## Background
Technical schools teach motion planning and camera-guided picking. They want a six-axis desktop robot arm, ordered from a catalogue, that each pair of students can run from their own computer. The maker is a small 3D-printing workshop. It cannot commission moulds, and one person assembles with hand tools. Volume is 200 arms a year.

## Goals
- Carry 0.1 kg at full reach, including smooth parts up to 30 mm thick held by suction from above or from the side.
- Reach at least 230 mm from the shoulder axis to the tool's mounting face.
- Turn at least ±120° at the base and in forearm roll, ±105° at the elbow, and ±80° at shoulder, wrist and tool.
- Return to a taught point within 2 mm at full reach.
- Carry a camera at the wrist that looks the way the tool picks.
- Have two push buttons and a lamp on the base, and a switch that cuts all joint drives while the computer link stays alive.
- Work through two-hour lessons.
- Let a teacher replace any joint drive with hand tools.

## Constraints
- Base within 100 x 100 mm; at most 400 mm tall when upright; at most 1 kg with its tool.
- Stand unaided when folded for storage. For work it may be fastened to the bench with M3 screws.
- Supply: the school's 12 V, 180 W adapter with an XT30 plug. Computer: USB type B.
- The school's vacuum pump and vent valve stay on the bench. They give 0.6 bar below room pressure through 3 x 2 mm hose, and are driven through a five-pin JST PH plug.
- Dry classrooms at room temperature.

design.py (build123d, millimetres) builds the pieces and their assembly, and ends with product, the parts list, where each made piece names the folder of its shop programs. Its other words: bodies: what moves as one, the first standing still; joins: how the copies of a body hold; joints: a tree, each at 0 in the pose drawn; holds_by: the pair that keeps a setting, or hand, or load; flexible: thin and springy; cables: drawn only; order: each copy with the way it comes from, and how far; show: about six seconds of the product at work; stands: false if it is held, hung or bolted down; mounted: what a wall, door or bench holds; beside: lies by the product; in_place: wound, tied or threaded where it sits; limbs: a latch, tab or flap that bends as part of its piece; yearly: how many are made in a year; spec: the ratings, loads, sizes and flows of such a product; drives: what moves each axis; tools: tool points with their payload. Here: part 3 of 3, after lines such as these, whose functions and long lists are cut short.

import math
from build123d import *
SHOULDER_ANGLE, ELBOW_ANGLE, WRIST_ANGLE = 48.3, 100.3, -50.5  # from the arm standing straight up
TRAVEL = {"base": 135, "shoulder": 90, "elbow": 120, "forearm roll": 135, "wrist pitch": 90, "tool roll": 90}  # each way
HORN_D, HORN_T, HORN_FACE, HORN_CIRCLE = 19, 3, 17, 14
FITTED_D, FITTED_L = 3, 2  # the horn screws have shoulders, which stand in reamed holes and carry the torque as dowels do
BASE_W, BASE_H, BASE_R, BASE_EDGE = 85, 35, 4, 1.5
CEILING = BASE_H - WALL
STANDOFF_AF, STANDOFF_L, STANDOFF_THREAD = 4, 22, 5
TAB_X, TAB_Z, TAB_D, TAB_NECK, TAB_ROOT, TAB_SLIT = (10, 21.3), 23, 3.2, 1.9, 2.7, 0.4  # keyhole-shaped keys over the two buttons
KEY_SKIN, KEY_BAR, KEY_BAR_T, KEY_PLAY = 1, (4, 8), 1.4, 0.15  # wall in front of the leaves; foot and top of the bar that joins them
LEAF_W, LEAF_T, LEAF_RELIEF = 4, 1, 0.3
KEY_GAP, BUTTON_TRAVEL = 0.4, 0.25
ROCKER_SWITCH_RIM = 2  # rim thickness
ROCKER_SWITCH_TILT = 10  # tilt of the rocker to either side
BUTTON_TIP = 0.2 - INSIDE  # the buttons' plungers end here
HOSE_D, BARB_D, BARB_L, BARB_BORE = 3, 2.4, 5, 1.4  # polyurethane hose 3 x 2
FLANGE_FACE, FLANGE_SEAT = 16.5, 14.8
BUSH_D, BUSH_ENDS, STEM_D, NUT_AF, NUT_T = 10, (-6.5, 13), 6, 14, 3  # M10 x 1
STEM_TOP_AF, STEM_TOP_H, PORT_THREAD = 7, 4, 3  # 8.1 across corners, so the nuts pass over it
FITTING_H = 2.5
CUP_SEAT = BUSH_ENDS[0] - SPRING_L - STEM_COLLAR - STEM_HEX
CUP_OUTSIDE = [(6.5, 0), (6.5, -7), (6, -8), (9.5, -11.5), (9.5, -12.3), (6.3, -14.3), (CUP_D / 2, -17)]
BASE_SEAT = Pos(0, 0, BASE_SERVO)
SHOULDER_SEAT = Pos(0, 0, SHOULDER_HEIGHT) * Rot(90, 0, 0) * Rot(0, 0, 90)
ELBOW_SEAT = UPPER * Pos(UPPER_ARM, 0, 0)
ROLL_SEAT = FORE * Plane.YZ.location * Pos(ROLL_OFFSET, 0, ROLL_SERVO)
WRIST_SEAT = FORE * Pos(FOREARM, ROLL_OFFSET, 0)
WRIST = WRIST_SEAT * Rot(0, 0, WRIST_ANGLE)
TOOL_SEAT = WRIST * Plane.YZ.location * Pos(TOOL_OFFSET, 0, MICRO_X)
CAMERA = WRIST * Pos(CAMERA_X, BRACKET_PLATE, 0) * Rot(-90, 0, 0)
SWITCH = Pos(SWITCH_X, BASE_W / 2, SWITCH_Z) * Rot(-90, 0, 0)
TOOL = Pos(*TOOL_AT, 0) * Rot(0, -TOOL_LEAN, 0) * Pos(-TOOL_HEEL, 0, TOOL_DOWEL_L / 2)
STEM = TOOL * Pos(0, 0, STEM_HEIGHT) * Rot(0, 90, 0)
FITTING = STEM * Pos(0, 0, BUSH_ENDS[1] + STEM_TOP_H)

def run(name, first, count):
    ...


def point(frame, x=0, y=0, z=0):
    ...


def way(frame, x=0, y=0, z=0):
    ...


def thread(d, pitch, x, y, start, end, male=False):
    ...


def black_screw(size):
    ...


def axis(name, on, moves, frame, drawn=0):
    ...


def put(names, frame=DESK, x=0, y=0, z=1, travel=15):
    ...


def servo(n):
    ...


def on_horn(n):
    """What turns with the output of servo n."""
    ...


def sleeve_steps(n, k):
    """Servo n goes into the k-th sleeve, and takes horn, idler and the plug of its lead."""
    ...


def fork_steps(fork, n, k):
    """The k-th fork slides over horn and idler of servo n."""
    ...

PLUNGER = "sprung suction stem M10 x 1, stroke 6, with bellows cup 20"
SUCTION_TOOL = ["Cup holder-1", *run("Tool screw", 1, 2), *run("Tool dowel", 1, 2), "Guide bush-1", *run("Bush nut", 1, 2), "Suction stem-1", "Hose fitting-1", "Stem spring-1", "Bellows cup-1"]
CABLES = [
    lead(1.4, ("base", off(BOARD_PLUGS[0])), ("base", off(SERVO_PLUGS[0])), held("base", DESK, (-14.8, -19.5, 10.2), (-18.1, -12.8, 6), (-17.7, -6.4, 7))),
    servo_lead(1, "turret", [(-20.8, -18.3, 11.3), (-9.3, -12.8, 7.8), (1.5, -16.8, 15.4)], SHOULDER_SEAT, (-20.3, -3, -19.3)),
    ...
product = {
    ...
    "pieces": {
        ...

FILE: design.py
        "Standoff": {"bought": "hexagon standoff M2 x 22, female both ends", "material": "brass", "finish": "brass", "grams": 2.3,
                     "threads": [thread(2, 0.4, 0, 0, 0, STANDOFF_THREAD), thread(2, 0.4, 0, 0, STANDOFF_L, STANDOFF_L - STANDOFF_THREAD)]},
        "Table dowel": {"bought": "ISO2338 2x8"},
        "Tool dowel": {"bought": "ISO2338 2x5"},
        "Stop pin": {"bought": "ISO2338 3x16"},
        "Case screw": black_screw("ISO7045 M1.6x6"),
        "Plate screw": black_screw("ISO7045 M1.6x5"),
        "Horn screw": {"bought": "shoulder screw M2, shoulder 3 x 2, cross-recessed pan head, 8.8", "material": "steel", "finish": "blackened steel", "grams": 0.3,
                       "threads": [thread(2, 0.4, 0, 0, -FITTED_L, -FITTED_L - HORN_T, male=True)]},
        "Tool screw": black_screw("ISO7045 M2x20"),
        "Pan screw": black_screw("ISO7045 M2x6"),
        "Foot screw": black_screw("ISO7045 M2x8"),
        "Centre screw": black_screw("ISO4762 M2.5x6"),
        "Bracket screw": black_screw("TAPPING 1.7x6"),
        "Tapping screw": black_screw("TAPPING 2x7"),
        "Deck screw": {"bought": "ISO10642 M2x12"},
        "Guide bush": {"bought": PLUNGER, "material": "brass", "finish": "nickel", "grams": 8, "threads": [thread(BUSH_D, 1, 0, 0, *BUSH_ENDS, male=True)]},
        "Bush nut": {"bought": "panel nut M10 x 1", "material": "brass", "finish": "nickel", "grams": 2.3, "threads": [thread(BUSH_D, 1, 0, 0, 0, NUT_T)]},
        "Suction stem": {"bought": PLUNGER, "material": "brass", "finish": "nickel", "grams": 16,
                         "threads": [thread(5, 0.8, 0, 0, BUSH_ENDS[1] + STEM_TOP_H, BUSH_ENDS[1] + STEM_TOP_H - PORT_THREAD - 0.6)]},
        "Hose fitting": {"bought": "barb fitting M5 for hose 3 x 2, with bonded seal", "material": "brass", "finish": "nickel", "grams": 1.3, "threads": [thread(5, 0.8, 0, 0, 0, -PORT_THREAD, male=True)]},
        "Stem spring": {"bought": PLUNGER, "material": "stainless steel", "finish": "steel", "grams": 0.2},
        "Bellows cup": {"bought": PLUNGER, "material": "silicone rubber", "finish": "translucent white", "grams": 1.5, "flexible": True},
    },
    "bodies": {
        "base": ["Base floor-1"],
        "rocker": ["Switch rocker-1"],
        "turret": [*on_horn(1), "Hub-1", "Stop pin-1", "Bearing inner ring-1", "Snap ring-1", *run("Table dowel", 1, 2), "Turntable-1", "Pedestal-1", *run("Foot screw", 1, 4), "Servo case-2", *run("Case screw", 1, 4),
                   "Bus plug-2", "Cable tie-2", "Hose union-1"],
        "upper arm": [*on_horn(2), "Upper arm-1", "Idler-1", *run("Pan screw", 1, 4), "Servo case-3", *run("Case screw", 5, 4), "Bus plug-3", "Cable tie-3"],
        "forearm": [*on_horn(3), "Elbow fork-1", "Idler-2", *run("Pan screw", 5, 4), "Servo case-4", "Front plate-1", *run("Case screw", 13, 4), *run("Plate screw", 1, 4), "Bus plug-4", "Cable tie-4"],
        "sleeve": [*on_horn(4), "Wrist sleeve-1", "Servo case-5", *run("Case screw", 9, 4), "Bus plug-5", "Cable tie-5"],
        "wrist": [*on_horn(5), "Wrist fork-1", "Idler-3", *run("Pan screw", 9, 6), "Micro servo case-1", *run("Tapping screw", 1, 2), "Wrist socket-1", "Micro plug-2",
                  "Camera bracket-1", *run("Bracket screw", 1, 4), "Camera board-1", "Camera lens-1", "Camera plug-2", "Cable tie-6", "Hose union-2"],
        "flange": ["Micro servo output-1", "Tool flange-1", "Pan screw-15"],
    },
    "joins": [  # the screws in horns, outputs and hub also take a low-strength thread locker
        *[[f"Foot-{n}", "Base shell-1", "glue"] for n in range(1, 5)],
        ["Switch housing-1", "Base shell-1", "snap"],
        ["Light pipe-1", "Base shell-1", "glue"],
        ["Warning label-1", "Base shell-1", "glue"],
        ["Stop button-1", "Stop box-1", "glue"],  # as sold: the button is fast in its box, and its own fixing isn't drawn
        ["Key leaf-1", "Base shell-1", "glue"],
        ["Bearing outer ring-1", "Base shell-1", "glue"],
        ["Bearing inner ring-1", "Hub-1", "press"],
        ["Snap ring-1", "Hub-1", "snap"],
        ["Stop pin-1", "Hub-1", "press"],
        ["Servo case-1", "Servo cradle-1", "snap"],
        *[[name, "Hub-1", "press"] for name in run("Table dowel", 1, 2)],
        *[[name, "Cup holder-1", "glue"] for name in run("Tool dowel", 1, 2)],
        *[[name, "Controller board-1", "solder"] for name in (*run("Bus socket", 1, 5), "Micro socket-1", "Camera socket-1")],
        *[[f"Bus plug-{n}", f"Servo case-{n}", "press"] for n in range(1, 6)],  # all plugs hold by their contacts and detents and pull out by hand
        *[[f"Bus plug-{n + 5}", f"Bus socket-{n}", "press"] for n in range(1, 6)],
        ["Micro plug-1", "Micro socket-1", "press"],
        ["Micro plug-2", "Wrist socket-1", "press"],
        ["Camera plug-1", "Camera socket-1", "press"],
        ["Camera plug-2", "Camera board-1", "press"],
        ["Camera lens-1", "Camera board-1", "glue"],  # as sold: the holder is fast on the board and the lens screws into it to focus
        ["Wrist socket-1", "Wrist fork-1", "glue"],
        ["Hose union-1", "Pedestal-1", "glue"],
        ["Hose union-2", "Wrist fork-1", "glue"],
        *[[f"Cable tie-{n}", f"{link}-1", "tie"] for n, link in enumerate(("Servo cradle", "Pedestal", "Upper arm", "Elbow fork", "Wrist sleeve", "Wrist fork"), 1)],
    ],
    "joints": [
        axis("base", "base", "turret", BASE_SEAT),
        axis("shoulder", "turret", "upper arm", SHOULDER_SEAT, SHOULDER_ANGLE),
        axis("elbow", "upper arm", "forearm", ELBOW_SEAT, ELBOW_ANGLE),
        axis("forearm roll", "forearm", "sleeve", ROLL_SEAT),
        axis("wrist pitch", "sleeve", "wrist", WRIST_SEAT, WRIST_ANGLE),
        axis("tool roll", "wrist", "flange", TOOL_SEAT),
        {"name": "servo power", "type": "hinge", "on": "base", "moves": "rocker", "at": point(SWITCH, z=ROCKER_SWITCH_RIM / 2), "axis": way(SWITCH, y=1), "range": [-2 * ROCKER_SWITCH_TILT, 0],
         "holds_by": ["Switch rocker-1", "Switch housing-1"]},
    ],
    "limbs": [{"name": f"key {n}", "of": "Key leaf-1", "box": [[x - LEAF_W, -BASE_W / 2 - 1, KEY_BAR[1]], [x + LEAF_W, BUTTON_TIP, CEILING]],
               "at": [x, KEY_SKIN + LEAF_RELIEF + LEAF_T / 2 - BASE_W / 2, KEY_BAR[1]], "axis": [-1, 0, 0],
               "range": [0, round(math.degrees((KEY_GAP + BUTTON_TRAVEL) / (TAB_Z - KEY_BAR[1])), 1)]} for n, x in enumerate(TAB_X, 1)],

    "drives": [
        *[{"joint": name, "by": servo(n), "rated": 0.98, "peak": 2.9, "speed": 270, "brake": False} for n, name in enumerate(list(TRAVEL)[:5], 1)],
        {"joint": "tool roll", "by": ["Micro servo case-1", "Micro servo output-1"], "rated": 0.07, "peak": 0.23, "speed": 860, "brake": False},
    ],
    "tools": [{"on": "Tool flange-1", "at": point(TOOL_SEAT, z=FLANGE_FACE), "payload_kg": 0.1}],
    # Supply: an adapter of 12 V, 15 A at the keyed XT30 inlet, behind a 15 A fuse and a P-channel transistor that blocks swapped poles. All loads at their peak take 14.7 A.
    # 12 V servo rail, 15 A, through a second transistor; the rocker switch and the stop button work its gate in series, so either one cuts all six drives and leaves the logic on. A clamp diode and 470 uF take what the motors give back.
    #   J1 to J5 (2.7 A each at stall) have a 3 A fuse, a 3 A socket and a thin-walled 22 AWG lead each; that of J1 is flat. No servo's current passes through another's plug.
    #   Pump (0.35 A) and vent valve (0.15 A): a 1 A fuse, and a transistor and freewheel diode each, at the five-pin port in the back wall.
    # 6 V rail, 2 A, stepped down from the servo rail: J6 (0.8 A at stall) by a three-wire lead with 1.25 mm plugs, which ends in a socket on the wrist for the servo's own short lead.
    # 5 V rail, 2 A, stepped down ahead of the switch, behind a diode and 220 uF of its own: controller, USB hub and bridge, lamp, buttons, and the camera (0.2 A) by its four-wire lead.
    #   A TVS array at the USB socket guards the host's two data lines.
    # Each servo holds its own driver and encoder, and takes targets and reports on the third wire. There are no brakes and no fan: without power the arm sinks.
    # Air: pump and vent valve stand on the bench, as the adapter does. Their hose goes on the pedestal's union, the arm's hose runs from there to the wrist's, and the tool's own goes on that.
    # Each lead's cores are drawn as one, and the switch's two wires end in flag receptacles that aren't drawn.
    # Nor is the cable tie that is pulled tight round the stop button's lead behind the front wall, to keep a tug off the board
    "cables": CABLES,
    "order": [
        {"put": ["Base shell-1"]},
        put(run("Foot", 1, 4), z=-1),
        put(["Light pipe-1"]),
        put(["Warning label-1"], y=-1, z=0),
        {"put": ["Key leaf-1"], "path": [[0, 5, 0], [0, 0, -30]]},
        {"group": "hub", "steps": [{"put": ["Hub-1"]}, put(["Stop pin-1"], z=-1), put(run("Table dowel", 1, 2)), put(["Bearing outer ring-1", "Bearing balls-1", "Bearing inner ring-1"], z=-1),
                                   put(["Snap ring-1"], z=-1)]},
        put(["@hub"], travel=25),
        put(["Servo cradle-1"], z=-1, travel=55),
        {"group": "board", "steps": [{"put": ["Controller board-1"]}, put([*run("Bus socket", 1, 5), "Micro socket-1", "Camera socket-1"], z=-1)]},
        put(["@board"], z=-1, travel=35),
        put(run("Standoff", 1, 4), z=-1, travel=35),
        put(run("Deck screw", 1, 4)),
        {"group": "base drive", "steps": [{"put": servo(1)}, put(["Horn-1"]), put(["Centre screw-1"])]},
        put(["@base drive"], z=-1, travel=50),
        put(run("Horn screw", 1, 4), travel=25),
        put(["Switch housing-1", "Switch rocker-1"], SWITCH, travel=30),
        # The leads hang through the chimney with the floor still off; their far ends are threaded through each link before it is screwed on
        put(["Bus plug-1", *run("Bus plug", 6, 5), "Micro plug-1", "Camera plug-1"], z=-1, travel=30),
        {"put": ["Cable tie-1"], "in_place": "tied"},
        put(["Turntable-1"]),
        put(["Pedestal-1"]),
        put(run("Foot screw", 1, 4), travel=50),
        *sleeve_steps(2, 1),
        put(["Hose union-1"], z=-1, travel=10),
        *fork_steps("Upper arm-1", 2, 1),
        *sleeve_steps(3, 2),
        {"group": "forearm", "steps": [{"put": ["Elbow fork-1"]}, put(servo(4), ROLL_SEAT), put(run("Case screw", 13, 4), ROLL_SEAT, z=-1), put(["Bus plug-4"], ROLL_SEAT, z=-1),
                                       put(["Front plate-1"], ROLL_SEAT), put(run("Plate screw", 1, 4), ROLL_SEAT), put(["Horn-4"], ROLL_SEAT), put(["Centre screw-4"], ROLL_SEAT)]},
        *fork_steps("@forearm", 3, 2),
        put(["Wrist sleeve-1"], ROLL_SEAT),
        put(run("Horn screw", 13, 4), ROLL_SEAT, travel=40),
        *sleeve_steps(5, 3),
        {"group": "camera", "steps": [{"put": ["Camera bracket-1"]}, put(["Camera board-1", "Camera lens-1"], WRIST, x=1, z=0, travel=30), put(run("Pan screw", 13, 2), CAMERA)]},
        {"group": "wrist", "steps": [{"put": ["Wrist fork-1"]}, put(["Micro servo case-1", "Micro servo output-1"], TOOL_SEAT, z=-1, travel=60),
                                     put(run("Tapping screw", 1, 2), TOOL_SEAT, z=-1, travel=50), put(["Tool flange-1"], TOOL_SEAT), put(["Pan screw-15"], TOOL_SEAT),
                                     put(["@camera"], CAMERA), put(run("Bracket screw", 1, 2), WRIST), put(run("Bracket screw", 3, 2), WRIST, z=-1), put(["Hose union-2"], TOOL_SEAT)]},
        *fork_steps("@wrist", 5, 3),
        put(["Wrist socket-1"], TOOL_SEAT, z=-1, travel=10),
        put(["Micro plug-2"], TOOL_SEAT),
        put(["Camera plug-2"], TOOL_SEAT, z=-1, travel=10),
        {"put": run("Cable tie", 2, 5), "in_place": "tied"},
        put(["Base floor-1"], z=-1),
        put(run("Pan screw", 16, 4), z=-1),
        {"group": "stem", "steps": [{"put": ["Guide bush-1", "Suction stem-1", "Stem spring-1", "Bellows cup-1"]}, put(["Bush nut-2"], STEM, travel=30)]},
        {"group": "suction tool", "steps": [{"put": ["Cup holder-1"]}, put(run("Tool dowel", 1, 2), TOOL, z=-1), put(["@stem"], STEM, z=-1, travel=30), put(["Bush nut-1"], STEM, travel=30),
                                            put(["Hose fitting-1"], STEM), put(run("Tool screw", 1, 2), TOOL, travel=30)]},
        put(["@suction tool"], travel=30),
        put(["Stop box-1", "Stop button-1"], travel=30),
    ],
    "show": [
        {"move": {"base": 45, "shoulder": -25, "elbow": -15, "wrist pitch": 32}, "seconds": 1},
        {"move": {"base": 60, "shoulder": 12, "elbow": -12, "wrist pitch": -8}, "seconds": 1},
        {"move": {"shoulder": -50, "elbow": -25, "wrist pitch": 67}, "seconds": 1},
        {"move": {"base": -80, "forearm roll": 75, "tool roll": -90}, "seconds": 1.4},
        {"move": {"shoulder": 12, "elbow": -12, "forearm roll": 0, "wrist pitch": -8, "tool roll": 0}, "seconds": 1.2},
        {"move": {"base": 0, "shoulder": 0, "elbow": 0, "wrist pitch": 0}, "seconds": 1},
    ],
    "stands": False,
    "mounted": ["Base shell-1"],
    "beside": [*SUCTION_TOOL, "Stop box-1", "Stop button-1"],  # at work the tool is screwed to the flange and its stem gives 6 mm
    "spec": {"grams": 900, "volts": 12, "watts": 180,  # 800 g with the tool, and 100 g for the stop button
             "flows": [{"of": "air", "bar": 0.6, "bore": 1.2, "in": point(STEM, z=CUP_SEAT + CUP_OUTSIDE[-2][1]), "out": point(FITTING, z=FITTING_H + BARB_L - 1)}]},  # below the room's pressure
}
